We supply undercarriages to machine builders, who put their own sprayers, lifts and carriers on top and sell the result under their own name. We want a bare, remote-controlled electric chassis on rubber tracks.

1. Payload: 1000 kg, spread over the frame.
2. Each customer builds a different deck. It must attach without drilling or welding our frame.
3. For gates and trailers: at most 1.7 m long, 1.0 m wide and 400 mm high, and at most 320 kg without payload.
4. Fully loaded, it must do at least 1.5 km/h on the level, climb and hold a 15 degree ramp, and turn on the spot on concrete.
5. It works on lawns and soft fields: mean ground pressure at full load no more than 35 kPa. Ground clearance between the tracks at least 75 mm.
6. 48 V supply, 3 kW of motor power in all. Two hours of loaded driving on level ground from its own battery, and a way to connect a larger one on the deck.
7. If the radio signal is lost, the machine must stop within 1 s and hold, also on the ramp. There must also be a stop on the machine itself.
8. It lives outdoors in rain, mud and grit. Operators will drive it onto rocks and kerbs fully loaded; this must not crush the battery.
9. A track must be changeable in the field with a jack and hand tools.
10. Volume: 150 a year, built to order. Works cost aim: under US$5,500.
11. The maker is a general machinery builder that cuts, forms, welds, machines and paints metal, assembles electrics, and buys from foundries, forges, moulders, gear cutters, platers, rubber and foam converters, circuit board houses and component distributors.

The designer's answer:

**What the ground and the ramp demand**

I allow 289 kg for the chassis, so the loaded machine weighs 1289 kg, or 12.6 kN. With 1060 mm of each belt on the ground, a 150 mm belt presses at 12,640 / (2 × 1.06 × 0.15) = 40 kPa, which is too much. A 200 mm belt gives 30 kPa. I take a stock endless belt, 200 wide, 72 pitch, 45 links, with the track centres 700 apart.

A 15 degree ramp pulls back with 3.3 kN; rolling drag at 5% adds 0.6 kN. That is 1.9 kN a track. An eight-tooth sprocket has a pitch radius of 91.7 mm and needs 178 N m. Twelve teeth would need 267 N m and stand higher.

Turning on the spot is harder. With friction of 0.65, the scrub moment is 0.65 × 12.6 × 1.06 / 4 = 2.2 kN m. Over the 0.7 m gauge, plus drag, that is about 3.4 kN a track, or 310 N m, for some seconds.

**Six rollers a side, four of them rocking**

Six fixed rollers would be simpler, but a stone under one would lift the side frame by its full height. I put the middle four of each side on two bogies with rollers 220 apart. Each bogie swings 6 degrees, which moves a roller 110 × sin 6° = 11 mm up or down, and the pivot rises only half as far as one roller. The end rollers stay fixed, because there the belt turns up to idler and sprocket.

On twisted ground two diagonal rollers can carry everything, 6.3 kN each. Every roller has two sealed 6205 bearings on a C45 axle. Its two rims run beside the belt's guide horns.

A welded fork never comes out exactly 102 mm wide. Each fixed axle is therefore clamped to the left plate, and a sleeve slides through the right plate until it meets the bearing. No shims are needed, and the bolts clamp the inner rings on the axle's collar, not through the balls.

**Motors that lie lengthwise**

In-line motors with planetary reducers are more efficient, but only 500 mm is free between the belts. Two motors with brakes take about 430 of that, leaving 35 a side for reducer and bearing. A size-75 worm reducer turns each motor to lie along the machine.

With a 1.5 kW, 1500 rpm motor and a ratio of 30, the sprocket makes 50 rpm. The rated torque is 9.5 × 30 × 0.76, or about 215 N m, enough for the ramp. From rest the worm's efficiency is about 0.53, and the motor's 28 N m peak gives 445 N m. The driver limits the running peak to 430 N m. Turns on the spot are held to 500 motor rpm, where the reducer is rated 305 N m.

The reducer hangs on the drive shaft. Two flange bearings, one each side of the sprocket, take the belt pull, so none of it reaches the reducer. The shaft is 42CrMo4: at its 28 mm end, counted as 24 for the keyway, the 445 N m from rest gives 164 MPa of shear. A torque arm reaches 155 mm forward to a rubber bush, which from rest sees 445 / 0.155 = 2.9 kN. The motor's weight can add 0.1, which brings it right to its 3 kN rating. The bush lets the frame flex without straining the reducer.

**A frame that takes any deck**

Drilled pads would suit one customer and obstruct the next. Three S355 tubes, 70 × 40 × 4 and 480 apart, let risers clamp on with U-bolts. A third of the payload at mid-span gives 3270 × 566 / 4 = 463 N m, about 52 MPa at the vent hole. The motors cover the rear tube's ends, so its riser stands in the 153 mm between them.

Each side beam is a 6 mm S235 channel, open below so that the bogies rise into it. If the machine bridges a ditch on its end rollers, half the payload at mid-length gives 4900 × 1060 / 4 = 1.3 kN m, about 54 MPa at the walls' lower edges. End webs close the forks against side forces in a turn.

**Keeping rocks off the battery**

The 1.44 kWh pack is 230 × 228 × 65. It doesn't fit in the control box, which is 216 deep inside, and on top of the tubes it would take deck space. It sits between the front rails, mostly behind the box, which puts it in reach of rocks.

With a rock under the pack and the rear rollers on the ground, the rock carries about 12.6 × 480 / 826 = 7.3 kN; I design for 7.5. An 8 mm S355 shelf with ramps at both ends is welded between two upright runners, which pass the load to the front and middle tubes. Bending across its 258 mm width gives 194 MPa if the load spreads along the 234 mm flat; a 5 mm plate would pass yield. The pack hangs by its ears from the rails, 3.5 mm above the shelf.

**Slackening a belt that has no joint**

The idler's axle slides in slots, 70 mm back to free the belt and 15 forward to take up stretch. Two M12 rods with lock nuts set it. A recoil spring would protect the belt from a trapped stone, but the cost aim speaks against it.

Where the belt runs onto a wheel, it can draw in a hand or foot. Drive plates just large enough for their bearings would leave 14 mm round the sprocket and up to 70 mm above the beam. They therefore come within 7 mm of the belt and reach forward over the beam. They don't hinder a belt change, because the belt's horns must pass over the sprocket's root anyway, and that stands higher.

The idler plates can't grow like this at the front, where the belt needs the room when the idler is drawn back. Alone they would leave 47 mm. A 3 mm steel guard on the outer face of each closes this to 7 mm, and comes off with three M6 bolts.

**Stopping without the controller's consent**

The isolator's auxiliary contact, the receiver's stop relay and a watchdog relay lie in series. Only this chain feeds the contactor's coil, the driver's enable input and the brakes, which close without current. Holding the ramp takes 150 N m a sprocket; the 8 N m brake gives 240 N m through the ratio, even without worm friction.

One corrugated conduit for each motor lies along the rails and carries three phase leads, a Hall cable and a brake pair. Its motor end is sealed. The driver's fins stand outside the box, so the box can stay shut on its gasket.

**Making 150 a year**

Plates are laser cut and tubes sawn, which needs no dies. Rollers and idlers are sand-cast ductile iron, since turning them from solid bar would waste most of it. Sprockets are cast 42CrMo4. Axles and pins are turned. Belts, reducers, motors, bearings and most electrics are catalogue items, which saves tooling.

**Assembly and service**

The frame is welded in a jig and powder coated. Bogies and rollers go in from below, then idlers, sprockets with shafts, reducers and motors. The belts go on with the idlers drawn back, and the idler guards are bolted on after them. The battery is lowered in before the box is bolted on. Later it comes out with the box in place: unplug it, cut the two front cable ties, push the conduits aside, undo four bolts and draw it back over the rear ramp.

**Check against the brief**

- Payload 1000 kg: to be tested. The static sums for tubes and side beams hold, at 52 of 355 and 54 of 235 MPa; fatigue at welds and shaft keyways must be worked out.
- Deck without drilling or welding: met. It must clear the control box on the front tube and the motors, which reach 179 mm above the tubes.
- Size: met, 1540 × 906 × 344 mm of 1700 × 1000 × 400, and 15 mm longer with the idlers fully forward.
- Mass: estimated 289 kg; to be weighed.
- Speed: met, 50 × 0.576 m a minute = 1.73 km/h against 1.5.
- 15 degree ramp: to be tested. By the sums, torque and brake suffice.
- Turn on concrete: to be tested. The estimated 310 N m is over the continuous rating and just over the reducer's 305, though under its brief 460. Its maker must say for how long, and the controller must time it.
- Ground pressure: met, 30 of 35 kPa with the load centred.
- Clearance: met, 86 mm under the skid on hard ground, for 75 asked.
- 48 V, 3 kW: met, with two 1.5 kW motors. Two hours: about 2.1 h at an estimated 13 A, as charging leaves a tenth free for braking; to be tested. Above 13.5 A it needs a larger pack. At full rated power the pack lasts only 22 minutes. A larger battery uses the same socket.
- Radio loss: the relay opens after 0.5 s; the full stopping chain is to be tested. Downhill, braking takes about 0.3 s more, so the brakes must close within 0.2 s. The isolator is the stop on the machine.
- Weather: sealed bearings and a gasketed box; to be tested.
- Rocks: to be tested. The static sum holds for 7.5 kN under the pack's middle, but backing hard onto a rock may bend the rear ramp's free edge, 47 mm behind the pack. Under the pack's rear edge a rock carries more, 12.6 × 480 / 712 = 8.5 kN. This and a point load must be worked out, and the free edge needs a rib.
- Belt change: two idler guards off, then 70 mm of idler travel, all by spanner; to be tried.
- Cost: not costed; quotes for 150 a year are needed. Screw tensioners, plates without dies and catalogue drives serve it.
- Sprockets and idlers: guarded on both sides, 7 mm from the belt where it runs on. The gap widens to 27 mm at the rear roller and 19 mm at the front one. As the idler moves forward to take up stretch, its guard stays behind, and the gap there grows to as much as 22 mm. A finger still fits in all three places, so guards must close these too, and the idler's must move with it.
- Open weak spots: no recoil spring, so a trapped stone's pull on belt and rods must be worked out; torque bushes that reach their full rating at a hard start, and need a higher one; and an upper run that stays open between the guards so that mud can fall out. A hand pushed in there can still be carried to a wheel. The handbook must forbid it unless the isolator is off, but a cover that lets mud out is needed too.

design.py (build123d, millimetres) builds the pieces and their assembly, and ends with product, the parts list, where each made piece names the folder of its shop programs. Its other words: bodies: what moves as one, the first standing still; joins: how the copies of a body hold; joints: a tree, each at 0 in the pose drawn; stops: copies that meet at the end of a range; couples: gears, screws, belts and cables; rolls: how it runs on the floor; cables: drawn only; order: each copy with the way it comes from, and how far; show: about six seconds of the product at work; along: threaded on before the wire is fixed; carries: the load of its use; yearly: how many are made in a year; spec: the ratings, loads, sizes and flows of such a product; drives: what moves each axis; tools: tool points with their payload. Part 1 of 4:

FILE: design.py
"""Remote-controlled chassis on rubber tracks, 1000 kg payload. The control box is at the front (-y), the drives at the rear."""

import math

from build123d import *


SIDES = (-1, 1)  # left, right
GAUGE = 700  # between the track centres

# Rubber track 200 x 72 x 45; heights are from its cord, the pitch line
TRACK_W, PITCH, LINKS = 200, 72, 45
BELT_IN, BELT_OUT, BELT_EDGE_IN, BELT_FLAT = 14, 8, 7, 104  # running face, tread floor, inner face at the edge, width of the running face
BELT_GIVE = 0.4  # the wheels sink so far into the running face
LUG_H, LUG_TOP, LUG_ROOT, LUG_SWEEP = 18, 17, 36, 25  # a chevron: height, thickness at top and root, how far its point leads
LUG_FROM, LUG_POINT, LUG_TO, LUG_FLARE = 18, 54, 94, 5  # across the belt
SIPE_W, SIPE_DEPTH, SIPE_STEP = 1.6, 1, 8
LUG_PHASE = 16  # the first lug behind the top of the idler
HORN_GAP, HORN_W, HORN_L, HORN_H = 28, 14, 26, 20  # guide horns on the cores
POCKET_L, POCKET_DEPTH, SLIT_L = 44, 19, 6  # tooth pockets between the cores
PAD_W, PAD_L, PAD_H = 22, 44, 3  # rubber over each core, in the centre groove

# Wheels
TEETH = 8
ROOT_R = TEETH * PITCH / (2 * math.pi) - BELT_IN
TOOTH_TIP_R, TOOTH_ROOT_W, TOOTH_TIP_W, SPROCKET_T = 93, 34, 12, 22
SPROCKET_HUB_D, SPROCKET_HUB_L, CAST_DRAFT, CAST_FILLET = 62, 70, 2, 6
SPROCKET_Y, SPROCKET_Z = 635, 208
ROLLER_D, WHEEL_W = 110, 98
ROLLER_NECK_D, ROLLER_GROOVE_W, ROLLER_NECK_W = 64, 62, 54  # the horns pass between the rims
IDLER_D, IDLER_RIM_W, IDLER_RIM_T, IDLER_WEB, IDLER_HUB_D = 155, 24, 12, 16, 70
ROLLER_Z = LUG_H + BELT_OUT + BELT_IN + ROLLER_D / 2
IDLER_Z = SPROCKET_Z + ROOT_R - IDLER_D / 2
FRONT_ROLLER_Y, REAR_ROLLER_Y = -560, 500
BOGIE_Y, BOGIE_Z, BOGIE_ARM, BOGIE_SWING = (-230, 190), 155, 110, 6
BEARING_BORE, BEARING_D, BEARING_W = 25, 52, 15  # 6205-2RS
BEARING_INNER_D, BEARING_CORNER = 33.6, 0.6
BEARING_SEAT = BEARING_D - 0.015  # M7: the outer ring turns under its load
BEARING_GAP, WHEEL_BORE, COLLAR_D = 54, 45, 30  # between the two bearings of a wheel
FORK_W = 102  # between the welded plates that carry an axle
AXLE_L = WHEEL_W  # 2 short of each plate, so that a wheel goes freely into its fork
SPACER_D, SPACER_BORE = 33, 25.1
BEARING_OUT = BEARING_GAP / 2 + BEARING_W  # the bearings' outer faces, from the wheel's middle
SHOULDER_PLAY, CLIP_PLAY = 0.2, 0.35  # a wheel's shoulders and circlips stand off its bearings, so that the axle's bolts clamp the inner rings on the collar, never through the balls
WHEEL_SHOULDER, CLIP_AT = BEARING_GAP / 2 - SHOULDER_PLAY, BEARING_OUT + CLIP_PLAY
FORK_SPACER_L = FORK_W / 2 - BEARING_OUT
FLOAT_HOLE, FLOAT_PROUD = 33.3, 1  # each axle and pin is clamped to its left plate; at its right end a sleeve slides in the other, and takes up what welding leaves
CHEEK_IN, PILOT_D, PILOT_DEPTH = 50, 25.05, 4  # a bogie's plates: their inner faces, and the seats in which its axles line them up
SPACER_L, BOGIE_AXLE_L = CHEEK_IN - BEARING_OUT, 2 * (CHEEK_IN + PILOT_DEPTH) - 1
AXLE_THREAD, AXLE_TAP_DEPTH, AXLE_DRILL_DEPTH, AXLE_HOLE = 16, 32, 41, 17
AXLE_WASHER_D, AXLE_WASHER_T = 30.7, 3.4  # wedge-locking pair DIN 25201, wide
BUSH_D, BUSH_L, BUSH_FLANGE_D, BUSH_WALL, PIN_D = 28, 11.5, 35, 1.5, 24.96  # flanged bush 25 x 28 on an f7 pin
CHAMFER = 1

# Circlip DIN 472 52 x 2
INTERNAL_CIRCLIP_T = 2  # ring thickness
INTERNAL_CIRCLIP_LUG = 6.7  # height of the lugs, across the ring
INTERNAL_CIRCLIP_B = 4.7  # ring's width opposite the gap
INTERNAL_CIRCLIP_HOLE = 2.5  # plier holes
INTERNAL_CIRCLIP_GROOVE = 55  # groove diameter
INTERNAL_CIRCLIP_GAP = 7.6  # gap between the lugs, fitted
CLIP_GROOVE_W = 2.15

# Frame
PLATE_T, BOGIE_T = 10, 8
BEAM_T, BEAM_BEND_R, BEAM_TOP, BEAM_BOTTOM, BEAM_FROM, BEAM_TO = 6, 10, 215, 125, -525, 530
PLATE_OUT = FORK_W / 2 + PLATE_T  # from the track's middle to the plates' outer faces, and to the beam's walls
BEAM_W = 2 * (PLATE_OUT + BEAM_T)
PLATE_TOP, PLATE_BOTTOM, PLATE_LAP, BOSS_R = 196, 135, 100, 28  # the plates where they lie in the beam
PIN_END = CHEEK_IN + BOGIE_T + BUSH_WALL + 0.25  # the faces on which the bushes' flanges run: the pin's head, and its sleeve
AXLE_SLEEVE_L, PIN_SLEEVE_L = PLATE_OUT + FLOAT_PROUD - BEARING_OUT, BEAM_W / 2 + FLOAT_PROUD - PIN_END
AXLE_SLEEVE_DEPTH = AXLE_L / 2 - BEARING_OUT + 1
IDLER_NOTCH = (32, 12)  # in the beam's roof, for the idler when it is drawn back
STOP_Y, EAR_Y, EAR_R = 60, 72, 14  # at the end of its swing a bogie's back lies flat under a stop across the beam
RIB_GAP = 0.3  # between the beam's walls and a stop or web, for the weld
END_WEB_Y, END_WEB_BOTTOM = (-500, 517), 160  # behind the idler when it is drawn back, and over the rear roller
TUBE_W, TUBE_H, TUBE_WALL, TUBE_R, TUBE_PITCH = 70, 40, 4, 8, 480
TUBE_L, TUBE_TOP = GAUGE - BEAM_W, BEAM_BOTTOM + TUBE_H
RAIL_W, RAIL_WALL, RAIL_R, RAIL_X = 25, 2, 4, 134
RAIL_L = TUBE_PITCH - TUBE_W
VENT_D = 5  # lets the weld gas out of a closed tube

# Track tensioner
SLACKEN, TIGHTEN, SLOT_NOSE_R = 70, 15, 30  # the idler's travel; hooked over the sprocket first, a belt has 40 to spare with its horns over idler and rollers
ROD_D, ROD_PITCH, ROD_L, ROD_OFF, ROD_IN, ROD_NUT_H = 12, 1.75, 150, 22, 18, 10.8
BLOCK_W, BLOCK_FOOT, BLOCK_NOSE, BLOCK_STEP, BLOCK_TAIL, BLOCK_H = 32, 10, 18, 22, 46, 34
TENSION_LUG_Y, TENSION_LUG_W, TENSION_LUG_H, ROD_HOLE = -540, 40, 42, 13.5

# Guards: the forks' plates reach over the beam, and a sheet on each idler plate comes off for a belt change
PLATE_ARM = 45
GUARD_T, GUARD_R, GUARD_BOLT, GUARD_HOLE = 3, 71.5, 6, 6.6  # the sheet stays 7 inside the belt
GUARD_BOLTS = ((15, -45), (100, -45), (90, 42))  # from the idler's axis

# Drive: piloted flange bearings UCFC206, reducer size 75, motor with a 120 square flange
UCF_D, UCF_HUB_D, UCF_PCD, UCF_HOLE, UCF_FLANGE, UCF_HUB_H, UCF_MIDDLE = 125, 76, 100, 12, 8, 23, 10
UCF_SPIGOT_D, UCF_SPIGOT_L = 80, 8
UCF_BORE, UCF_SEAT, UCF_RING_L, UCF_SHORT, UCF_OUTER_W, UCF_RIM = 30, 62, 38.1, 15.9, 19, 39.7
GRUB_D, GRUB_L = 6, 5
DRIVE_PLATE_R, DRIVE_PLATE_HOLE, DRIVE_BOLT = 70, 80.3, 10  # the plate stays 7 inside the belt, and so guards the sprocket
UCF_NEAR = PLATE_OUT + UCF_MIDDLE - UCF_SHORT  # the ends of an inner ring, from the track's middle
UCF_FAR = UCF_NEAR + UCF_RING_L
SLEEVE_D, SLEEVE_BORE, SLEEVE_L, REDUCER_SLEEVE_L = 39, 30.2, UCF_NEAR - SPROCKET_HUB_L / 2, 36
COLLAR_GAP = 2  # the inboard bearing alone locates the shaft; the outboard one finds its own place before its grub screws are set
SPROCKET_BORE, REDUCER_BORE, SEAT_PLAY = 35, 28, 0.02
SPROCKET_KEY, REDUCER_KEY, MOTOR_KEY = (10, 8, 56, 5, 3.3), (8, 7, 100, 4, 3.3), (6, 6, 32, 3.5, 2.8)  # DIN 6885: width, height, length, depth in shaft and hub
SHAFT_TAP_DEPTH, SHAFT_DRILL_DEPTH, KEYWAY_R = 24, 31, 0.5
CAP_D, CAP_T, DRIVE_HOLE = 42, 6, 11
RATIO, WORM_RISE, HOLLOW_L, HOLLOW_D, WORM_D, WORM_SHAFT_D = 30, 75, 120, 45, 30, 35
CASE_W, CASE_HALF, CASE_TOP, CASE_NOSE = 112, 86, 119, 112
CASE_BOSS_D, CASE_SPIGOT_D, CASE_PCD, CASE_HOLES, CASE_TAP_DEPTH = 136, 95, 115, 8, 14  # the side face of an NMRV075
WHEEL_BEARING, WORM_BEARING = (45, 75, 16), (35, 62, 14)  # 6009 and 6007 in the reducer
WHEEL_BEARING_AT, WORM_BEARING_AT, WHEEL_SEAL_AT, WORM_SEAL_AT = 25, 62, 49, 90
WHEEL_SEAL, WORM_SEAL = (45, 62, 8), (35, 52, 7)
BREATHER_Y = -25
REDUCER_X = GAUGE / 2 - UCF_FAR - REDUCER_SLEEVE_L - HOLLOW_L / 2
MOTOR_W, MOTOR_FLANGE_T, MOTOR_BOLTS, MOTOR_SPIGOT_D, MOTOR_SHAFT_D, MOTOR_SHAFT_L = 120, 12, 92, 95, 19, 40
BARREL_D, BARREL_BORE, BARREL_L, FIN_T, FIN_STEP, FINS = 110, 100, 160, 4, 10, 7
SHIELD_D, SHIELD_L, SHIELD_RIBS, SHIELD_EAR_D = 114, 18, 12, 8
BRAKE_D, BRAKE_L, LEVER_L, LEVER_ANGLE = 84, 26, 52, 15
FLANGE_SCREW_X, FLANGE_SCREW_Y, FIN_SETBACK = 15, 56.5, 8  # small screws in the flange, between the fins
STACK_FROM, STACK_L, ROTOR_D, MOTOR_BEARING = 36, 100, 60, (20, 47, 14)
HALL_BOARD_T, HALL_GAP = 1.6, 2  # the Hall sensors stand on carriers, so far off the magnets' ends
SOCKET_X, SOCKET_AT, SOCKET_L, PLUG_L, PLUG_W, PLUG_H = 72, 35, 28, 20, 20, 42
MOTOR_Y, MOTOR_Z = SPROCKET_Y - CASE_NOSE, SPROCKET_Z + WORM_RISE
CASE_SPIGOT_L, SPIGOT_HOLE, CASE_BOLT_HOLE = 3, 95.5, 9
COVER_T, COVER_R = 8, 74  # on the reducer's inboard face
COVER_HOLE, COVER_RECESS = CAP_D + 4, CASE_SPIGOT_L + 0.5
TORQUE_T, TORQUE_R, TORQUE_EYE_R, TORQUE_BOLT_Z = 10, 70, 27, 196  # the torque arm lies on the outboard face, next to the shaft's bearing
RUBBER_BUSH = (16.2, 22, 36, 40, 32, 38)  # core's bore and outside, shell's bore and outside, length of shell and core
TORQUE_EYE_D = RUBBER_BUSH[3] - 0.04
TORQUE_LUG_T, TORQUE_LUG_L, TORQUE_LUG_R = 15, 54, 20
TORQUE_X = REDUCER_X + CASE_W / 2
TORQUE_BUSH_X = TORQUE_X + TORQUE_T / 2

# Control box; places inside it are from the middle of its underside
BOX_W, BOX_D, BOX_H, BOX_Y = 340, 220, 125, -520
SHEET_T, SHEET_R, LID_GAP = 2, 2, 0.5
RIM_W, RIM_T, RIM_R = 14, 4, 6  # the gasket's seat, thick enough to stay flat in welding
GASKET_T, GASKET_SQUEEZED, GASKET_W = 5, 3.4, 8
LID_SCREW_X, LID_SCREW_Z = 86, 110
SKIRT_H, LID_BAR_L, LID_BAR_H, LID_BAR_T, LID_BAR_GAP, LID_HOLE = 20, 200, 21, 3, 1.5, 6.6
LID_SCREW_L, LID_SCREW_TIP = 30, 1.5  # a 60 degree point finds the bar's hole while the gasket still holds the lid 1.6 high, and draws it down
PANEL_Z, INLET_X, GAUGE_X = 55, -102, 102
INLET_CUT, INLET_SCREWS, GAUGE_CUT = (27.5, 20), 40, (50, 25)  # the inlet has the cut-out and screws of an IEC 60320 C14
FLAP_Z, FLAP_HINGE, FLAP_KNUCKLE = 7, 15, 16  # the inlet's sprung flap
GAUGE_KEY_X, GAUGE_KEY_STEP, BEZEL_H = 21, 12, 4
SWITCH_HOLE, SWITCH_SCREWS, SWITCH_DEPTH, SWITCH_STUDS, SWITCH_AUX = 52, 53, 38, 26, (20, 30)
GLAND_Z, GLAND_HOLE, AERIAL_AT, AERIAL_HOLE = 35, 25.2, (134, 85), 6.5
BOX_BOLT, BOX_BOLT_STEP, BOX_BOLT_HOLE, BOX_HEAD_HOLE = 6, 36, 6.6, 11  # the bolts go up through the front tube
BOX_PAD_W, BOX_PAD_L, BOX_PAD_T = 28, 66, 6
STANDOFF_HOLE = {3: 4.2, 6: 8.7}
SIDE_X = BOX_W / 2 - SHEET_T - LID_GAP  # the side walls' outer faces, inside the lid's skirts
BOX_BOLT_X = SIDE_X - SHEET_T - BOX_PAD_W / 2
DRIVER_AT, DRIVER_FLANGE, DRIVER_STUDS, DRIVER_WINDOW = (24, 54), (184, 92, 6), (168, 76), (156, 60)  # its heat sink closes a window in the rear wall
DRIVER_W, DRIVER_D, DRIVER_TOP, DRIVER_PORT_L = 140, 52, 8, 6  # what stands in the box, from the flange's middle
DRIVER_FINS, DRIVER_FIN_STEP, DRIVER_FIN = 15, 10, (2.5, 54, 78)
DRIVER_POSTS, DRIVER_POST_Y, DRIVER_SIGNAL = {"minus": -54, "plus": 6}, -38, (-37, -6)
POST_D, POST_H, STUD_D, STUD_L = 18, 4, 8, 14  # every power terminal is an M8 stud on a copper shoulder
LUG_PALM, LUG_REACH, TAP_PALM, TAP_FUSE = 2, 26, 1, (36, 12, 10)
FUSE_AT, FUSE_SCREWS, FUSE_STUDS, FUSE_H = (-100, -10), 44, 51, 18
CONTACTOR_AT, CONTACTOR_SCREWS, CONTACTOR_D, CONTACTOR_H, CONTACTOR_STUDS = (112, -8), 64, 48, 46, 26
BOARD_W, BOARD_H, BOARD_T, BOARD_R, BOARD_HOLES, BOARD_AT, STANDOFF_L = 120, 84, 1.6, 2, (112, 76), (8, -2), 8
BOARD_PLUGS = {"left brake": (-45, 35), "driver": (-21, 35), "receiver": (16, 35), "right brake": (38, 35), "supply": (44, 14), "contactor": (52, -6),
               "gauge": (44, -36), "isolator": (-12, -35)}  # no two are alike
BOARD_PLUG_H, SUPPLY_PITCH, SUPPLY_PLUG_H = 7, 5.08, 12  # headers: JST, and a keyed one for the supply's screw-terminal plug
RECEIVER_AT, RECEIVER, RECEIVER_SCREWS = (20, 80), (64, 40, 20), 48
BATTERY_AT, BATTERY_THREAD, BATTERY_NOSE, BATTERY_PLUG_L, BATTERY_SOCKET_L = (-94, 70), 36, (30, 20), 45, 12  # the socket in the rear wall
BATTERY_PINS = {"plus": (-8, -4), "minus": (8, -4), "charge": (0, 10)}

# Battery: it sits from above on the front rails, behind the box
PACK_W, PACK_D, PACK_H, PACK_Y, PACK_TOP = 230, 228, 65, -326, TUBE_TOP - 2  # 78 cells 21700 lie in three rows, each nested in layers of 9, 8 and 9
BMS, BMS_AT = (140, 80, 22), (40, 36)  # the cover of its protection board, on top
PACK_BOLT, PACK_BOLT_STEP, PACK_BOLT_HOLE = 6, 80, 7
PACK_EAR_T, PACK_EAR_OUT, PACK_EAR_L, PACK_EAR_DROP, PACK_EAR_R = 4, 145, 104, 36, 4
RIVET_NUT_D, RIVET_NUT_HEAD, RIVET_NUT_L, RIVET_NUT_NECK = 9, 1.5, 14, 7.5
PACK_EAR_Z = TUBE_TOP + RIVET_NUT_HEAD
PAD_T, PAD_SQUEEZED, PAD_W, PAD_SIZE = 5, 3.5, 20, 200
SHELF_BOLTS = (2 * RAIL_X, PACK_BOLT_STEP)

# Skid: the shelf under the battery has a ramp at each end, and is welded to the front tube and between two runners. These lead a rock's or kerb's load
# into the front and the middle tube, past pack and rails
SHELF_T, SHELF_R, SHELF_FLAT, FRONT_RAMP, REAR_RAMP = 8, 18, PACK_D + 6, 30, 40
SHELF_Z = PACK_TOP - PACK_H - PAD_SQUEEZED  # its upper face
SHELF_DROP = BEAM_BOTTOM - SHELF_Z
SHELF_W = 2 * RAIL_X - PLATE_T
DRAIN_W, DRAIN_L, DRAIN_R, DRAIN_STEP = 12, 30, 6, 100  # notches in its edges, beside the pack, let water and grit out
RUNNER_RISE, RUNNER_TIP, RUNNER_R = 7, 4, 6  # between the tubes a runner rises above their undersides, and stays clear of the rail and its cable tie
EDGE_BREAK = 0.3  # the skid's open cut edges are brushed before welding

# Conduits AD 21.2: each lies on its rail and rises to its motor
CONDUIT_D, CONDUIT_ROOT_D, CONDUIT_BORE, CONDUIT_RIB, GLAND_L, GLAND_SOCKET = 21.2, 18.6, 16.5, 9, 30, 18
CONDUIT_LEVEL = 80  # it runs level so far from its fitting, and passes over the battery's bolts
TIE_Y, TIE_W, TIE_T = -200, 4.8, 1.3
SEAL_L = 14  # of the sealant in a conduit's upper end
LIE_Z = TUBE_TOP + CONDUIT_D / 2
CONDUIT_START = BOX_Y + BOX_D / 2 + GLAND_L - GLAND_SOCKET
CONDUIT_WAY = {
    -1: [(-146, 60, LIE_Z + 0.5, (-0.1, 1, 0)), (-146, 150, LIE_Z + 6, (0.13, 1, 0.12)), (-116, 262, 206, (0.4, 1, 0.33)), (-72, 362, 243, (0.36, 1, 0.38))],
    1: [(137, 60, LIE_Z + 0.5, (0.02, 1, 0)), (136, 150, LIE_Z + 6, (-0.05, 1, 0.12)), (119, 262, 206, (-0.3, 1, 0.33)), (76, 372, 247, (-0.36, 1, 0.38))],
}
POWER_D, PHASE_D, TAP_D = 7.5, 5, 2.2  # 16, 6 and 0.75 mm2
BUNDLE_DS = (PHASE_D, PHASE_D, PHASE_D, 4, 3.5)
BUNDLE_R, BUNDLE_ANGLES, PLUG_SPREAD = 4.4, (-18, 198, 54, 126, 270), (6, 13)  # U, V, W, Hall and brake, in the conduit and on the plug

UP = (Align.CENTER, Align.CENTER, Align.MIN)
DOWN = (Align.CENTER, Align.CENTER, Align.MAX)


# The belt's way round its wheels

def belt_corners(idler_y):
    """The four wheels that turn the belt, each as y, z, pitch radius, and the angles at which the belt arrives and leaves."""
    wheels = [(idler_y, IDLER_Z, IDLER_D / 2 + BELT_IN), (SPROCKET_Y, SPROCKET_Z, ROOT_R + BELT_IN),
              (REAR_ROLLER_Y, ROLLER_Z, ROLLER_D / 2 + BELT_IN), (FRONT_ROLLER_Y, ROLLER_Z, ROLLER_D / 2 + BELT_IN)]
    leaves = [math.atan2(b[1] - a[1], b[0] - a[0]) + math.acos((a[2] - b[2]) / math.dist(a[:2], b[:2])) for a, b in zip(wheels, wheels[1:] + wheels[:1])]
    return [(*w, leaves[k] + (leaves[k - 1] - leaves[k]) % math.tau, leaves[k]) for k, w in enumerate(wheels)]


def belt_runs(idler_y):
    """Straights and arcs from the top of the idler rearward: length, centre, radius, starting angle, and whether it bends."""
    corners, runs = belt_corners(idler_y), []
    for a, b in zip(corners, corners[1:] + corners[:1]):
        runs.append((math.sqrt(math.dist(a[:2], b[:2]) ** 2 - (a[2] - b[2]) ** 2), a[:2], a[2], a[4], False))
        runs.append(((b[3] - b[4]) * b[2], b[:2], b[2], b[3], True))
    return runs


def tight_idler_y():
    y = FRONT_ROLLER_Y - PITCH
    for _ in range(20):
        y -= (LINKS * PITCH - sum(run[0] for run in belt_runs(y))) / 2
    return y


IDLER_Y = tight_idler_y()
RUNS = belt_runs(IDLER_Y)
SPROCKET_TURN = -math.degrees(((LUG_PHASE + PITCH / 2 - RUNS[0][0]) % PITCH) / (ROOT_R + BELT_IN))  # a tooth stands in each pocket


def on_belt(s):
    """The place s along the pitch line: x across the belt, y along it, z outward."""
    s %= LINKS * PITCH
    for length, (y, z), radius, angle, bends in RUNS:
        if s <= length + 1e-6:
            break
        s -= length
    angle, s = (angle - s / radius, 0) if bends else (angle, s)
    return Pos(0, y, z) * Rot(math.degrees(angle) - 90, 0, 0) * Pos(0, s, radius)


# Sketches that several pieces share

def half_section(points):
    """Radius and height of each corner of a round piece, ready to revolve about z."""
    with BuildSketch(Plane.XZ) as section:
        Polygon(*points, align=None)
    return section.sketch


def mirrored(points):
    """The corners of an upper half, followed by those of the lower."""
    return points + [(r, -z) for r, z in reversed(points) if z]


def outline(corners):
    """A flat outline through corners (x, y, radius)."""
    with BuildSketch() as flat:
        Polygon(*[c[:2] for c in corners], align=None)
        for x, y, radius in corners:
            if radius:
                fillet(flat.vertices().sort_by_distance((x, y, 0))[0], radius)
    return flat.sketch


def round_about(circles):
    """The outline of a band laid anticlockwise round circles (x, y, radius); it passes outside those with a negative radius."""
    ends = []
    for a, b in zip(circles, circles[1:] + circles[:1]):
        angle = math.atan2(b[1] - a[1], b[0] - a[0]) - math.acos((a[2] - b[2]) / math.dist(a[:2], b[:2]))
        ends.append(([(c[0] + c[2] * math.cos(angle), c[1] + c[2] * math.sin(angle)) for c in (a, b)], (-math.sin(angle), math.cos(angle))))
    with BuildSketch() as flat:
        with BuildLine():
            for (line, heading), (following, _) in zip(ends, ends[1:] + ends[:1]):
                Line(*line)
                TangentArc(line[1], following[0], tangent=heading)
        make_face()
    return flat.sketch


def bent(plane, points, thickness, radius):
    """The section of a bent sheet whose middle runs through points, with right angles between them."""
    ways = [(Vector(b) - Vector(a)).normalized() for a, b in zip(points, points[1:])]
    faces = {1: [], -1: []}
    for k, point in enumerate(points):
        near = ways[max(k - 1, 0):k + 1]
        turn = near[0].cross(near[-1]).Z
        left = sum((Vector(-w.Y, w.X) for w in near), Vector()) * thickness / 2
        for side, corners in faces.items():
            corner = Vector(point) + left * side
            corners.append((corner.X, corner.Y, 0 if abs(turn) < 0.5 else radius + thickness * (turn * side < 0)))
    with BuildSketch(plane) as section:
        add(outline(faces[-1] + faces[1][::-1]))
    return section.sketch


def grid(size, centre=(0, 0)):
    return [(centre[0] + i * size[0] / 2, centre[1] + j * size[1] / 2) for i in SIDES for j in SIDES]


def pair(spacing, centre):
    return [(centre[0] + i * spacing / 2, centre[1]) for i in SIDES]


def tapped_hole(d, pitch, thread, drill):
    """A blind tapped hole from z = 0 down, with a chamfered mouth and the drill's point."""
    core = round(d - pitch, 1) / 2
    with BuildPart() as hole:
        revolve(half_section([(0, 0), (d / 2 + 0.5, 0), (d / 2, -0.5), (d / 2, -thread), (core, -thread), (core, -drill), (0, -drill - core * math.tan(math.radians(20)))]), Axis.Z)
    return hole.part


def ring(bore, outside, width, lead_in=0):
    with BuildPart() as part:
        Cylinder(outside / 2, width, align=UP)
        Cylinder(bore / 2, width, align=UP, mode=Mode.SUBTRACT)
        if lead_in:
            chamfer(part.edges().filter_by(GeomType.CIRCLE).group_by(SortBy.RADIUS)[0], lead_in)
    return part.part


# Track

def tread_lug():
    """One chevron, pointing along y, in the right half of the belt."""
    with BuildPart() as lug:
        for z, thick, flare in ((2, LUG_ROOT + 6, LUG_FLARE), (BELT_OUT + LUG_H, LUG_TOP, 0)):
            spine = [(LUG_FROM - flare, -LUG_SWEEP / 2), (LUG_POINT, LUG_SWEEP / 2), (LUG_TO + flare, -LUG_SWEEP / 2)]
            with BuildSketch(Plane.XY.offset(z)):
                Polygon(*[(x, y - thick / 2) for x, y in spine], *[(x, y + thick / 2) for x, y in spine[::-1]], align=None)
        loft(ruled=True)
        with Locations((LUG_POINT, 0, BELT_OUT + LUG_H)), GridLocations(SIPE_STEP, 0, 8, 1):
            Box(SIPE_W, PITCH, SIPE_DEPTH, align=DOWN, mode=Mode.SUBTRACT)
    return lug.part


def core_horns():
    with BuildPart() as horns:
        for side in SIDES:
            for z, width, length in ((-BELT_IN + 2, HORN_W, HORN_L), (-BELT_IN - HORN_H, HORN_W / 2, HORN_L / 2)):
                with BuildSketch(Plane.XY.offset(z)), Locations((side * (HORN_GAP + HORN_W) / 2, 0)):
                    Rectangle(width, length)
            loft(ruled=True)
    return horns.part


def tooth_pocket():
    with BuildPart() as pocket:
        with BuildSketch(Plane.YZ):
            floor, mouth = POCKET_DEPTH - BELT_IN, -BELT_IN - 8
            Polygon((-POCKET_L / 2 - 2, mouth), (POCKET_L / 2 + 2, mouth), (POCKET_L / 3, floor), (-POCKET_L / 3, floor), align=None)
            Rectangle(SLIT_L, 2 * (BELT_OUT + PAD_H))
        extrude(amount=HORN_GAP / 2 - 1, both=True)
    return pocket.part


def make_track():
    half = [(BELT_FLAT / 2, -BELT_IN - BELT_GIVE), (TRACK_W / 2 - 3, -BELT_EDGE_IN), (TRACK_W / 2, 3 - BELT_EDGE_IN), (TRACK_W / 2, BELT_OUT)]
    cores = [LUG_PHASE + k * PITCH for k in range(LINKS)]
    chevron = tread_lug()
    lugs = [on_belt(s + side * LUG_SWEEP / 2) * Rot(0, 0, 90 - 90 * side) * chevron for s in cores for side in SIDES]
    lugs = [lug.split(Plane.XY) if lug.bounding_box().min.Z < -0.01 else lug for lug in lugs]  # the floor presses a corner flat
    with BuildPart() as track:
        s = 0
        for length, (y, z), radius, _, bends in RUNS:
            start = Plane(on_belt(s))
            with BuildSketch(Plane(start.origin, start.x_dir, -start.y_dir), mode=Mode.PRIVATE) as section:
                Polygon(*half, *[(-x, n) for x, n in half[::-1]], align=None)
            if bends:
                revolve(section.sketch, Axis((0, y, z), (-1, 0, 0)), math.degrees(length / radius))
            else:
                extrude(section.sketch, length, dir=start.y_dir)
            s += length
        add(lugs)
        with Locations(*[on_belt(s) for s in cores]):
            add(core_horns())
            Box(PAD_W, PAD_L, BELT_OUT + PAD_H, align=UP)
        with Locations(*[on_belt(s + PITCH / 2) for s in cores]):
            add(tooth_pocket(), mode=Mode.SUBTRACT)
    return track.part


# Frame. Flat plates are drawn with x along the machine and y up, from the axis that they carry

BEAM_HOLES = {-1: AXLE_HOLE, 1: FLOAT_HOLE}  # in the left wall and in the right


def make_side_beam():
    wall, roof = (BEAM_W - BEAM_T) / 2, BEAM_TOP - BEAM_T / 2
    with BuildPart() as beam:
        extrude(bent(Plane.XZ.offset(-BEAM_TO), [(-wall, BEAM_BOTTOM), (-wall, roof), (wall, roof), (wall, BEAM_BOTTOM)], BEAM_T, BEAM_BEND_R), BEAM_TO - BEAM_FROM, dir=(0, -1, 0))
        for side, d in BEAM_HOLES.items():
            with Locations(*[(side * wall, y, BOGIE_Z) for y in BOGIE_Y]):
                Cylinder(d / 2, 2 * BEAM_T, rotation=(0, 90, 0), mode=Mode.SUBTRACT)
        with BuildSketch(Plane.XY.offset(roof)), Locations((0, BEAM_FROM)):
            RectangleRounded(IDLER_NOTCH[0], 2 * IDLER_NOTCH[1], BEAM_T)
        extrude(amount=BEAM_T, both=True, mode=Mode.SUBTRACT)
    return beam.part


def beam_rib(bottom):
    """A plate across the beam, from its roof down to bottom."""
    half, depth = PLATE_OUT - RIB_GAP, BEAM_TOP - BEAM_T - bottom
    with BuildPart() as rib:
        extrude(outline([(-half, 0, 0), (half, 0, 0), (half, depth, BEAM_BEND_R + 1), (-half, depth, BEAM_BEND_R + 1)]), PLATE_T)
    return rib.part


def make_bogie_stop():
    return beam_rib(BOGIE_Z + BOSS_R)


def make_beam_web():  # carries the middle tube's moment across the beam
    return beam_rib(BEAM_BOTTOM)


def make_end_web():  # closes the beam's end between the two plates of a fork, and is welded to both and to the roof
    with BuildPart() as web:
        with BuildSketch():
            Rectangle(FORK_W, BEAM_TOP - BEAM_T - END_WEB_BOTTOM, align=(Align.CENTER, Align.MIN))
        extrude(amount=PLATE_T)
    return web.part


def make_idler_plate(hole=AXLE_HOLE, rider=AXLE_THREAD):
    """What rides in the slot, the bolt or a sleeve, stops the idler at both its ends."""
    tail, top, bottom = BEAM_FROM + PLATE_LAP - IDLER_Y, PLATE_TOP - IDLER_Z, PLATE_BOTTOM - IDLER_Z
    roller, mouth = (FRONT_ROLLER_Y - IDLER_Y, ROLLER_Z - IDLER_Z), BEAM_FROM - IDLER_Y
    with BuildPart() as plate:
        with BuildSketch():
            add(round_about([(-TIGHTEN, 0, SLOT_NOSE_R), (*roller, BOSS_R), (mouth + 35, bottom - 20, -20), (tail - 8, bottom + 8, 8), (tail - 8, top - 8, 8),
                             (mouth + 5, top + 6, -6), (mouth + 5, top + 18, -6), (mouth + PLATE_ARM, top + 32, 8), (mouth + PLATE_ARM, SLOT_NOSE_R + 20, 8),
                             (SLACKEN + 6, SLOT_NOSE_R + 28, 8), (SLACKEN - 12, SLOT_NOSE_R + 10, -10)]))  # high only behind the top of the drawn-back idler
            with Locations(((SLACKEN - TIGHTEN) / 2, 0)):
                SlotOverall(SLACKEN + TIGHTEN + rider, hole, mode=Mode.SUBTRACT)
            with Locations(*GUARD_BOLTS):
                Circle(GUARD_BOLT / 2, mode=Mode.SUBTRACT)  # tapped
            with Locations(roller):
                Circle(hole / 2, mode=Mode.SUBTRACT)
        extrude(amount=PLATE_T)
    return plate.part


def make_right_idler_plate():
    return make_idler_plate(FLOAT_HOLE, SPACER_D)


def make_idler_guard():
    """It closes the gap between idler plate and belt, and leaves the tensioner's way open."""
    roller = (FRONT_ROLLER_Y - IDLER_Y, ROLLER_Z - IDLER_Z)
    with BuildPart() as guard:
        with BuildSketch():
            add(round_about([(0, 0, GUARD_R), (*roller, BOSS_R + 8), (104, 56, 8)]))
            with Locations((63, 0)):
                RectangleRounded(200, 46, 10, mode=Mode.SUBTRACT)
            with Locations(roller):
                Circle(20, mode=Mode.SUBTRACT)  # room for the roller's bolt and a socket
            with Locations(*GUARD_BOLTS):
                Circle(GUARD_HOLE / 2, mode=Mode.SUBTRACT)
        extrude(amount=GUARD_T)
    return guard.part


UCF_BOLTS = [(place.position.X, place.position.Y) for place in PolarLocations(UCF_PCD / 2, 4, 45).local_locations]


def make_drive_plate(hole=AXLE_HOLE):
    tail, top, bottom = BEAM_TO - PLATE_LAP - SPROCKET_Y, PLATE_TOP - SPROCKET_Z, PLATE_BOTTOM - SPROCKET_Z
    roller, mouth = (REAR_ROLLER_Y - SPROCKET_Y, ROLLER_Z - SPROCKET_Z), BEAM_TO - SPROCKET_Y
    with BuildPart() as plate:
        with BuildSketch():
            add(round_about([(0, 0, DRIVE_PLATE_R), (mouth - PLATE_ARM, DRIVE_PLATE_R - 20, 8), (mouth - PLATE_ARM, top + 32, 8), (mouth, top + 12, -12),
                             (tail + 8, top - 8, 8), (tail + 8, bottom + 8, 8), (roller[0] - BOSS_R - 22, bottom - 20, -20), (*roller, BOSS_R)]))  # its arm slopes away from the belt's sag
            Circle(DRIVE_PLATE_HOLE / 2, mode=Mode.SUBTRACT)
            with Locations(roller):
                Circle(hole / 2, mode=Mode.SUBTRACT)
            with Locations(*UCF_BOLTS):
                Circle(DRIVE_BOLT / 2, mode=Mode.SUBTRACT)  # tapped
        extrude(amount=PLATE_T)
    return plate.part


def make_right_drive_plate():
    return make_drive_plate(FLOAT_HOLE)


def make_tension_lug():
    with BuildPart() as lug:
        with BuildSketch():
            add(outline([(-ROD_OFF, -TENSION_LUG_W / 2, 0), (TENSION_LUG_H - ROD_OFF, -TENSION_LUG_W / 2, 12), (TENSION_LUG_H - ROD_OFF, TENSION_LUG_W / 2, 12), (-ROD_OFF, TENSION_LUG_W / 2, 0)]))
            with Locations((FLOAT_PROUD, 0)):
                SlotCenterToCenter(2 * FLOAT_PROUD, ROD_HOLE, mode=Mode.SUBTRACT)
        extrude(amount=PLATE_T)
    return lug.part


def make_torque_lug():
    foot = TUBE_TOP - TORQUE_BOLT_Z
    with BuildPart() as lug:
        with BuildSketch():
            add(outline([(-TORQUE_LUG_L / 2, foot, 0), (TORQUE_LUG_L / 2, foot, 0), (TORQUE_LUG_L / 2, TORQUE_LUG_R, TORQUE_LUG_R), (-TORQUE_LUG_L / 2, TORQUE_LUG_R, TORQUE_LUG_R)]))
            Circle(AXLE_THREAD / 2, mode=Mode.SUBTRACT)  # tapped
        extrude(amount=TORQUE_LUG_T)
    return lug.part


def box_section(length, width, height, wall, radius, vents=(0,), vent_d=VENT_D):
    """A length of rectangular tube along x, with vents in its underside."""
    with BuildPart() as tube:
        with BuildSketch(Plane.YZ):
            RectangleRounded(width, height, radius)
            RectangleRounded(width - 2 * wall, height - 2 * wall, radius - wall, mode=Mode.SUBTRACT)
        extrude(amount=length / 2, both=True)
        with Locations(*[(x, 0) for x in vents]):
            Cylinder(vent_d / 2, height, align=DOWN, mode=Mode.SUBTRACT)
    return tube.part


def make_cross_tube():
    return box_section(TUBE_L, TUBE_W, TUBE_H, TUBE_WALL, TUBE_R)


def make_front_tube():
    with BuildPart() as tube:
        add(make_cross_tube())
        with GridLocations(2 * BOX_BOLT_X, BOX_BOLT_STEP, 2, 2):
            Cylinder(BOX_BOLT_HOLE / 2, TUBE_H, align=UP, mode=Mode.SUBTRACT)
            Cylinder(BOX_HEAD_HOLE / 2, TUBE_H, align=DOWN, mode=Mode.SUBTRACT)  # head and key pass the lower wall
    return tube.part


RAIL_HOLES = [PACK_Y + TUBE_PITCH / 2 + side * PACK_BOLT_STEP / 2 for side in SIDES]  # in the front rails they look up, and take the battery's rivet nuts


def make_rail():
    return box_section(RAIL_L, RAIL_W, RAIL_W, RAIL_WALL, RAIL_R, RAIL_HOLES, RIVET_NUT_D)


def ramp_foot(angle):
    """Where a ramp meets the shelf's underside, from the shelf's middle."""
    return SHELF_FLAT / 2 + SHELF_T * math.tan(math.radians(angle / 2))


# Each ramp's angle, and the length of its upper face: the front one ends against the front tube, the rear one with its lower edge as high as the tubes
RAMPS = {-1: (FRONT_RAMP, SHELF_DROP / math.sin(math.radians(FRONT_RAMP))),
         1: (REAR_RAMP, (SHELF_DROP + SHELF_T * math.cos(math.radians(REAR_RAMP))) / math.sin(math.radians(REAR_RAMP)))}


def shelf_drains():
    with BuildSketch() as drains:
        with GridLocations(SHELF_W, DRAIN_STEP, 2, 2):
            RectangleRounded(2 * DRAIN_W, DRAIN_L, DRAIN_R)
    return drains.sketch


def make_shelf():  # the battery's skid plate, from the middle of its upper face
    corners = []
    for way, (angle, length) in RAMPS.items():
        cos, sin = math.cos(math.radians(angle)), math.sin(math.radians(angle))
        y, z = SHELF_FLAT / 2 + length * cos, length * sin
        ramp = [(ramp_foot(angle), -SHELF_T, SHELF_R + SHELF_T), (y + SHELF_T * sin, z - SHELF_T * cos, 0), (y, z, 0), (SHELF_FLAT / 2, 0, SHELF_R)]
        corners += [(way * y, z, radius) for y, z, radius in ramp[::way]]
    with BuildPart() as shelf:
        with BuildSketch(Plane.YZ):
            add(outline(corners))
        extrude(amount=SHELF_W / 2, both=True)
        chamfer(shelf.edges().filter_by(Axis.X).sort_by(Axis.Y)[-2:], EDGE_BREAK)
        extrude(shelf_drains(), -SHELF_T, mode=Mode.SUBTRACT)
    return shelf.part


def runner_outline():
    """From the tubes' undersides, midway between them; both ends slope like the shelf's front ramp."""
    depth, step = SHELF_DROP + SHELF_T, RAIL_L / 2 - RIB_GAP
    foot = ramp_foot(FRONT_RAMP) - PACK_Y - TUBE_PITCH / 2
    tip = foot + (depth - RUNNER_TIP) / math.tan(math.radians(FRONT_RAMP))
    half = [(foot, -depth, SHELF_R + SHELF_T), (tip, -RUNNER_TIP, 0), (tip, 0, 0), (step, 0, RUNNER_R), (step, RUNNER_RISE, 0)]
    return outline(half + [(-x, y, radius) for x, y, radius in half[::-1]])


def make_skid_runner():
    with BuildPart() as runner:
        extrude(runner_outline(), PLATE_T)
        chamfer(runner.edges().filter_by(Axis.Z, reverse=True), EDGE_BREAK)
    return runner.part


# Rollers, idlers and bogies

def wheel_bore():
    """From the middle outward: the shoulder, the bearing's seat, the circlip's groove and the lead-in."""
    seat, groove, face = WHEEL_SHOULDER, CLIP_AT, WHEEL_W / 2
    return [(WHEEL_BORE / 2, seat), (BEARING_SEAT / 2, seat), (BEARING_SEAT / 2, groove), (INTERNAL_CIRCLIP_GROOVE / 2, groove), (INTERNAL_CIRCLIP_GROOVE / 2, groove + CLIP_GROOVE_W),
            (BEARING_SEAT / 2, groove + CLIP_GROOVE_W), (BEARING_SEAT / 2, face - CHAMFER), (BEARING_SEAT / 2 + CHAMFER, face)]


def make_roller():
    rim, face, edge = ROLLER_D / 2, WHEEL_W / 2, 2 * CHAMFER
    with BuildPart() as roller:
        revolve(half_section(mirrored(wheel_bore() + [(rim - edge, face), (rim, face - edge), (rim, ROLLER_GROOVE_W / 2), (ROLLER_NECK_D / 2, ROLLER_NECK_W / 2)])), Axis.Z)
        fillet([e for e in roller.edges().filter_by(GeomType.CIRCLE) if abs(e.radius - ROLLER_NECK_D / 2) < 0.01], CAST_FILLET)
    return roller.part


IDLER_ROOT = IDLER_HUB_D / 2 + math.tan(math.radians(CAST_DRAFT)) * (WHEEL_W - IDLER_WEB) / 2  # the web's inner and outer radius
IDLER_DISH = IDLER_D / 2 - IDLER_RIM_T - IDLER_RIM_W + IDLER_WEB


def make_idler():
    rim, edge = IDLER_D / 2, 2 * CHAMFER
    with BuildPart() as idler:
        revolve(half_section(mirrored(wheel_bore() + [(IDLER_HUB_D / 2, WHEEL_W / 2), (IDLER_ROOT, IDLER_WEB / 2), (IDLER_DISH, IDLER_WEB / 2), (rim - IDLER_RIM_T, IDLER_RIM_W / 2),
                                                      (rim - edge, IDLER_RIM_W / 2), (rim, IDLER_RIM_W / 2 - edge)])), Axis.Z)
        fillet([e for e in idler.edges().filter_by(GeomType.CIRCLE) if min(abs(e.radius - IDLER_ROOT), abs(e.radius - IDLER_DISH)) < 0.01], CAST_FILLET)
    return idler.part


def tapped_bar(corners):
    """A turned bar from its corners, the highest first, tapped M16 at both ends."""
    top, bottom = corners[0][1], corners[-1][1]
    with BuildPart() as bar:
        revolve(half_section([(0, top), *corners, (0, bottom)]), Axis.Z)
        with Locations(Pos(0, 0, top), Pos(0, 0, bottom) * Rot(180, 0, 0)):
            add(tapped_hole(AXLE_THREAD, 2, AXLE_TAP_DEPTH, AXLE_DRILL_DEPTH), mode=Mode.SUBTRACT)
    return bar.part


def make_axle(length=AXLE_L):
    seat, end = BEARING_BORE / 2, length / 2
    return tapped_bar(mirrored([(seat - CHAMFER, end), (seat, end - CHAMFER), (seat, BEARING_GAP / 2), (COLLAR_D / 2, BEARING_GAP / 2)]))


def make_bogie_axle():
    return make_axle(BOGIE_AXLE_L)


def make_bogie_pin():
    seat, head = PIN_D / 2, BUSH_FLANGE_D / 2
    return tapped_bar([(seat - CHAMFER, PIN_END), (seat, PIN_END - CHAMFER), (seat, -PIN_END), (head, -PIN_END), (head, -PLATE_OUT)])


def make_axle_spacer():
    return ring(SPACER_BORE, SPACER_D, SPACER_L, CHAMFER / 2)


def make_fork_spacer():
    return ring(SPACER_BORE, SPACER_D, FORK_SPACER_L, CHAMFER / 2)


def float_sleeve(length, bore):
    """It goes in through the plate with its chamfered end, at z = 0, ahead; bore: the corners from that end on."""
    with BuildPart() as sleeve:
        revolve(half_section([*bore, (AXLE_HOLE / 2, length), (SPACER_D / 2, length), (SPACER_D / 2, CHAMFER / 2), (SPACER_D / 2 - CHAMFER / 2, 0)]), Axis.Z)
    return sleeve.part


def make_axle_sleeve():  # takes the axle's end, and bears on the bearing's inner ring
    seat = SPACER_BORE / 2
    return float_sleeve(AXLE_SLEEVE_L, [(seat + CHAMFER / 2, 0), (seat, CHAMFER / 2), (seat, AXLE_SLEEVE_DEPTH), (AXLE_HOLE / 2, AXLE_SLEEVE_DEPTH)])


def make_pin_sleeve():
    return float_sleeve(PIN_SLEEVE_L, [(AXLE_HOLE / 2, 0)])


def make_bogie_plate():
    drop, swing = ROLLER_Z - BOGIE_Z, math.radians(BOGIE_SWING)
    ear = (BOSS_R - EAR_R - EAR_Y * math.sin(swing)) / math.cos(swing)  # the back falls by the swing on either side of the boss
    with BuildPart() as plate:
        with BuildSketch():
            add(round_about([(-BOGIE_ARM, drop, BOSS_R - 4), (0, drop - 40, -60), (BOGIE_ARM, drop, BOSS_R - 4), (EAR_Y, ear, EAR_R), (0, 0, BOSS_R), (-EAR_Y, ear, EAR_R)]))
            with Locations((0, drop)), GridLocations(2 * BOGIE_ARM, 0, 2, 1):
                Circle(AXLE_HOLE / 2, mode=Mode.SUBTRACT)
        extrude(amount=BOGIE_T)
        revolve(half_section([(0, 0), (BUSH_D / 2, 0), (BUSH_D / 2, BOGIE_T - CHAMFER), (BUSH_D / 2 + CHAMFER, BOGIE_T), (0, BOGIE_T)]), Axis.Z, mode=Mode.SUBTRACT)  # H7, for the bush
        with BuildPart(mode=Mode.PRIVATE) as pilot:
            revolve(half_section([(0, 0), (PILOT_D / 2 + CHAMFER / 2, 0), (PILOT_D / 2, CHAMFER / 2), (PILOT_D / 2, PILOT_DEPTH), (0, PILOT_DEPTH)]), Axis.Z)
        with Locations((0, drop)), GridLocations(2 * BOGIE_ARM, 0, 2, 1):
            add(pilot.part, mode=Mode.SUBTRACT)  # cut in one set-up with the bush's seat
    return plate.part


def make_axle_block():
    with BuildPart() as block:
        with BuildSketch():
            add(outline([(-BLOCK_NOSE, -BLOCK_W / 2, 8), (BLOCK_TAIL, -BLOCK_W / 2, 0), (BLOCK_TAIL, BLOCK_W / 2, 0), (-BLOCK_NOSE, BLOCK_W / 2, 8)]))
            Circle(AXLE_HOLE / 2, mode=Mode.SUBTRACT)
        extrude(amount=BLOCK_FOOT)
        with Locations((BLOCK_STEP, 0, 0)):
            Box(BLOCK_TAIL - BLOCK_STEP, BLOCK_W, BLOCK_H, align=(Align.MIN, Align.CENTER, Align.MIN))
        with Locations(Pos(BLOCK_TAIL, 0, ROD_OFF) * Rot(0, 90, 0)):
            add(tapped_hole(ROD_D, ROD_PITCH, BLOCK_TAIL - BLOCK_STEP + 1, BLOCK_TAIL), mode=Mode.SUBTRACT)  # through
    return block.part


# Sprocket and its shaft; z points outboard

def sprocket_outline(z):
    """The teeth at height z, where the draft has taken its share."""
    less = abs(z) * math.tan(math.radians(CAST_DRAFT))
    root, tip, foot, crest = ROOT_R - less, TOOTH_TIP_R - less, TOOTH_ROOT_W / 2 - less, TOOTH_TIP_W / 2 - less
    at = lambda radius, across, k: Vector(across, math.sqrt(radius ** 2 - across ** 2)).rotate(Axis.Z, 360 * k / TEETH)
    with BuildSketch(Plane.XY.offset(z)) as teeth:
        with BuildLine():
            for k in range(TEETH):
                Line(at(root, foot, k), at(tip, crest, k))
                ThreePointArc(at(tip, crest, k), at(tip, 0, k), at(tip, -crest, k))
                Line(at(tip, -crest, k), at(root, -foot, k))
                ThreePointArc(at(root, -foot, k), at(root, 0, k + 0.5), at(root, foot, k + 1))
        make_face()
    return teeth.sketch

def sprocket_casting(end):
    """The toothed disc, and the hub with its draft and its blends, reaching end to each side of the middle."""
    foot = SPROCKET_HUB_D / 2 + math.tan(math.radians(CAST_DRAFT)) * (SPROCKET_HUB_L - SPROCKET_T) / 2
    top = foot - math.tan(math.radians(CAST_DRAFT)) * (end - SPROCKET_T / 2)
    with BuildPart() as casting:
        revolve(half_section(mirrored([(0, end), (top, end), (foot, SPROCKET_T / 2), (foot + 2 * CAST_FILLET, SPROCKET_T / 2)])), Axis.Z)
        fillet([e for e in casting.edges().filter_by(GeomType.CIRCLE) if abs(e.radius - foot) < 0.01], CAST_FILLET)
        loft([sprocket_outline(z) for z in (-SPROCKET_T / 2, 0, SPROCKET_T / 2)], ruled=True)
    return casting.part


def make_sprocket():
    bore, face = SPROCKET_BORE / 2, SPROCKET_HUB_L / 2
    with BuildPart() as sprocket:
        add(sprocket_casting(face))
        revolve(half_section(mirrored([(0, face), (bore + CHAMFER, face), (bore, face - CHAMFER)])), Axis.Z, mode=Mode.SUBTRACT)
        with BuildSketch():
            RectangleRounded(bore + SPROCKET_KEY[4], SPROCKET_KEY[0], KEYWAY_R, align=(Align.MIN, Align.CENTER))
        extrude(amount=face, both=True, mode=Mode.SUBTRACT)
    return sprocket.part


REDUCER_FACE = -UCF_FAR - REDUCER_SLEEVE_L  # along the shaft: where the reducer's hollow shaft begins
SHAFT_END = REDUCER_FACE - HOLLOW_L + 1  # short of its far face, so that the end bolt draws the whole stack tight
SHAFT_STEPS = [(UCF_BORE - SEAT_PLAY, UCF_FAR + COLLAR_GAP), (SLEEVE_D, UCF_NEAR - COLLAR_GAP), (SPROCKET_BORE - SEAT_PLAY, SPROCKET_HUB_L / 2),
               (UCF_BORE - SEAT_PLAY, 1 - SPROCKET_HUB_L / 2), (REDUCER_BORE - SEAT_PLAY, REDUCER_FACE + 1)]  # diameter, and its outboard end
SHAFT_KEYS = [(SPROCKET_KEY, SPROCKET_BORE, 0), (REDUCER_KEY, REDUCER_BORE, REDUCER_FACE - HOLLOW_L / 2)]


def shaft_corners():
    """Diameter and height of each corner from the reducer's end outward; each seat begins with a lead-in."""
    (journal, nose), (collar, collar_end), *seats = SHAFT_STEPS
    corners = [(0, SHAFT_END)]
    for d, end in reversed(seats):
        below, z = corners[-1]
        corners += [(d - 2 * CHAMFER, z)] * (d - 2 * CHAMFER > below + 0.01) + [(d, z + CHAMFER), (d, end)]
    return corners + [(collar, corners[-1][1]), (collar, collar_end), (journal, collar_end), (journal, nose - CHAMFER), (journal - 2 * CHAMFER, nose), (0, nose)]


def make_drive_shaft():
    with BuildPart() as shaft:
        revolve(half_section([(d / 2, z) for d, z in shaft_corners()]), Axis.Z)
        for (width, _, length, depth, _), d, z in SHAFT_KEYS:
            with BuildSketch(Plane((0, d / 2 - depth, z), (0, 0, 1), (0, 1, 0))):
                SlotOverall(length, width)
            extrude(amount=2 * depth, mode=Mode.SUBTRACT)
        with Locations(Pos(0, 0, SHAFT_END) * Rot(180, 0, 0)):
            add(tapped_hole(DRIVE_BOLT, 1.5, SHAFT_TAP_DEPTH, SHAFT_DRILL_DEPTH), mode=Mode.SUBTRACT)
    return shaft.part


def make_shaft_sleeve():
    return ring(SLEEVE_BORE, SLEEVE_D, SLEEVE_L, CHAMFER / 2)


def make_reducer_sleeve():
    return ring(SLEEVE_BORE, SLEEVE_D, REDUCER_SLEEVE_L, CHAMFER / 2)


def make_end_cap():
    return ring(DRIVE_HOLE, CAP_D, CAP_T)


TORQUE_EYE = (TUBE_PITCH - SPROCKET_Y, TORQUE_BOLT_Z - SPROCKET_Z)
CASE_BOLTS = [(place.position.X, place.position.Y) for place in PolarLocations(CASE_PCD / 2, CASE_HOLES).local_locations]


def make_torque_plate():  # its neck passes under the motor's flange and over the rear tube
    neck, waist = -CASE_NOSE + 14, 30
    with BuildPart() as plate:
        with BuildSketch():
            add(round_about([(0, 0, TORQUE_R), (neck + 4, TORQUE_EYE[1] + TORQUE_EYE_R + 20, -20), (*TORQUE_EYE, TORQUE_EYE_R), (neck, TORQUE_EYE[1] - TORQUE_EYE_R - waist - 2, -waist)]))
            Circle(SPIGOT_HOLE / 2, mode=Mode.SUBTRACT)
            with Locations(*CASE_BOLTS):
                Circle(CASE_BOLT_HOLE / 2, mode=Mode.SUBTRACT)
        extrude(amount=TORQUE_T)
        with BuildPart(mode=Mode.PRIVATE) as eye:
            revolve(half_section([(0, 0), (TORQUE_EYE_D / 2, 0), (TORQUE_EYE_D / 2, TORQUE_T - CHAMFER), (TORQUE_EYE_D / 2 + CHAMFER, TORQUE_T), (0, TORQUE_T)]), Axis.Z)
        with Locations(TORQUE_EYE):
            add(eye.part, mode=Mode.SUBTRACT)  # bored, for the rubber bush
    return plate.part


def make_reducer_cover():  # keeps grit from the inboard seal
    with BuildPart() as cover:
        with BuildSketch():
            Circle(COVER_R)
            Circle(COVER_HOLE / 2, mode=Mode.SUBTRACT)
            with Locations(*CASE_BOLTS):
                Circle(CASE_BOLT_HOLE / 2, mode=Mode.SUBTRACT)
        extrude(amount=COVER_T)
        Cylinder(SPIGOT_HOLE / 2, COVER_RECESS, align=UP, mode=Mode.SUBTRACT)
    return cover.part


def make_torque_bush_layer(k):
    """Core, rubber or shell of the bonded bush, about its middle."""
    with BuildPart() as layer:
        length = (RUBBER_BUSH[5], RUBBER_BUSH[4] - 2, RUBBER_BUSH[4])[k]
        Cylinder(RUBBER_BUSH[k + 1] / 2, length)
        Cylinder(RUBBER_BUSH[k] / 2, length, mode=Mode.SUBTRACT)
    return layer.part


# Worm reducer NMRV075, bought: the hollow shaft lies along x, the worm along y above it

def make_reducer_housing():
    worm = Plane((0, 0, WORM_RISE), (1, 0, 0), (0, -1, 0))
    middle, height = (CASE_TOP - CASE_HALF) / 2, CASE_TOP + CASE_HALF
    with BuildPart() as case:
        with BuildSketch(Plane.YZ), Locations((0, middle)):
            RectangleRounded(2 * CASE_HALF, height, 5)
        extrude(amount=CASE_W / 2 - 1, both=True)
        for side in SIDES:  # sunk side panels with cooling ribs
            with BuildSketch(Plane.YZ.offset(side * (CASE_W / 2 - 1))):
                with Locations((0, middle)):
                    RectangleRounded(2 * CASE_HALF - 20, height - 20, 8)
                with Locations((0, WORM_RISE + 12)), GridLocations(0, 11, 1, 3):
                    Rectangle(2 * CASE_HALF, 4, mode=Mode.SUBTRACT)
            extrude(amount=-side * 14, mode=Mode.SUBTRACT)
        for z in (CASE_TOP, -CASE_HALF):  # feet with their holes, above and below
            with Locations((0, 0, z)):
                Box(CASE_W, 90, 6, mode=Mode.SUBTRACT)
                with GridLocations(90, 120, 2, 2):
                    Cylinder(5.5, 22, mode=Mode.SUBTRACT)
        Cylinder(CASE_BOSS_D / 2, CASE_W, rotation=(0, 90, 0))
        Cylinder(CASE_SPIGOT_D / 2, CASE_W + 2 * CASE_SPIGOT_L, rotation=(0, 90, 0))
        with BuildSketch(worm.offset(CASE_HALF)):
            Circle(40)
        extrude(amount=CASE_NOSE - CASE_HALF)
        with BuildSketch(worm.offset(CASE_NOSE)):
            RectangleRounded(MOTOR_W, MOTOR_W, 10)
            with GridLocations(MOTOR_BOLTS, MOTOR_BOLTS, 2, 2):
                Circle(4, mode=Mode.SUBTRACT)  # M8
        extrude(amount=-16)
        with BuildSketch(worm.offset(-CASE_HALF)):
            Circle(33)  # the worm's end cover
        extrude(amount=-3)
        for d, width in ((2 * WORM_RISE - WORM_D + 8, 2 * WHEEL_BEARING_AT), (WHEEL_BEARING[1], 2 * (WHEEL_BEARING_AT + WHEEL_BEARING[2])), (WHEEL_SEAL[1], HOLLOW_L)):
            Cylinder(d / 2, width, rotation=(0, 90, 0), mode=Mode.SUBTRACT)
        with Locations(worm):
            Cylinder(WORM_BEARING[1] / 2, 2 * (WORM_BEARING_AT + WORM_BEARING[2]), mode=Mode.SUBTRACT)
            Cylinder(WORM_SEAL[1] / 2, CASE_NOSE, align=UP, mode=Mode.SUBTRACT)
        with Locations(worm.offset(CASE_NOSE)):
            Cylinder(MOTOR_SPIGOT_D / 2 + 0.02, 5, align=DOWN, mode=Mode.SUBTRACT)
        with Locations(*[(side * CASE_W / 2, y, z) for side in SIDES for y, z in CASE_BOLTS]):
            Cylinder(4, 2 * CASE_TAP_DEPTH + 6, rotation=(0, 90, 0), mode=Mode.SUBTRACT)  # M8
        with Locations((0, BREATHER_Y, CASE_TOP)):
            Cylinder(6, 20, align=DOWN, mode=Mode.SUBTRACT)
    return case.part


def make_reducer_breather():
    with BuildPart() as plug:
        with BuildSketch():
            RegularPolygon(12, 6)
        extrude(amount=5)
        Cylinder(8, 11, align=UP)
        fillet(plug.edges().sort_by(Axis.Z)[-1], 2)
        Cylinder(6, 8, align=DOWN)
    return plug.part


def make_reducer_wheel():
    """The bronze wheel at its pitch diameter on the hollow shaft, along z."""
    rim = WORM_RISE - WORM_D / 2 - 0.5
    with BuildPart() as wheel:
        revolve(half_section(mirrored([(REDUCER_BORE / 2, HOLLOW_L / 2), (HOLLOW_D / 2, HOLLOW_L / 2), (HOLLOW_D / 2, WHEEL_BEARING_AT - 0.1), (26, WHEEL_BEARING_AT - 0.1),
                                       (26, 8), (rim - 14, 8), (rim - 14, 14), (rim, 14)])), Axis.Z)
        Box(REDUCER_KEY[0], REDUCER_BORE / 2 + REDUCER_KEY[4], HOLLOW_L, align=(Align.CENTER, Align.MIN, Align.CENTER), mode=Mode.SUBTRACT)
    return wheel.part


def make_reducer_worm():
    """The worm at its pitch diameter, along z from the motor's face."""
    seat, collar, bore = WORM_SHAFT_D / 2, WORM_BEARING_AT - 0.1, MOTOR_SHAFT_D / 2 + 0.01
    half = [(seat, collar), (seat + 3, collar), (seat + 3, collar - 6), (WORM_D / 2, collar - 12)]
    with BuildPart() as worm:
        revolve(half_section([(0, MOTOR_SHAFT_L + 3), (bore, MOTOR_SHAFT_L + 3), (bore, 6), (seat, 6), *[(r, CASE_NOSE - z) for r, z in mirrored(half)],
                              (seat, CASE_NOSE + collar + WORM_BEARING[2] - 1), (0, CASE_NOSE + collar + WORM_BEARING[2] - 1)]), Axis.Z)
        Box(MOTOR_KEY[0], bore + MOTOR_KEY[4], MOTOR_SHAFT_L + 3, align=(Align.CENTER, Align.MIN, Align.MIN), mode=Mode.SUBTRACT)
    return worm.part


def make_unit_bearing(bore, outside, width):
    """A ball bearing or a lip seal inside a bought unit, as one ring"""
    return ring(bore + 0.06, outside, width)


# Brushless motor with brake, bought: the shaft points along z from the flange's face, the socket is toward x

FLANGE_SCREWS = grid((2 * FLANGE_SCREW_X, 2 * FLANGE_SCREW_Y))
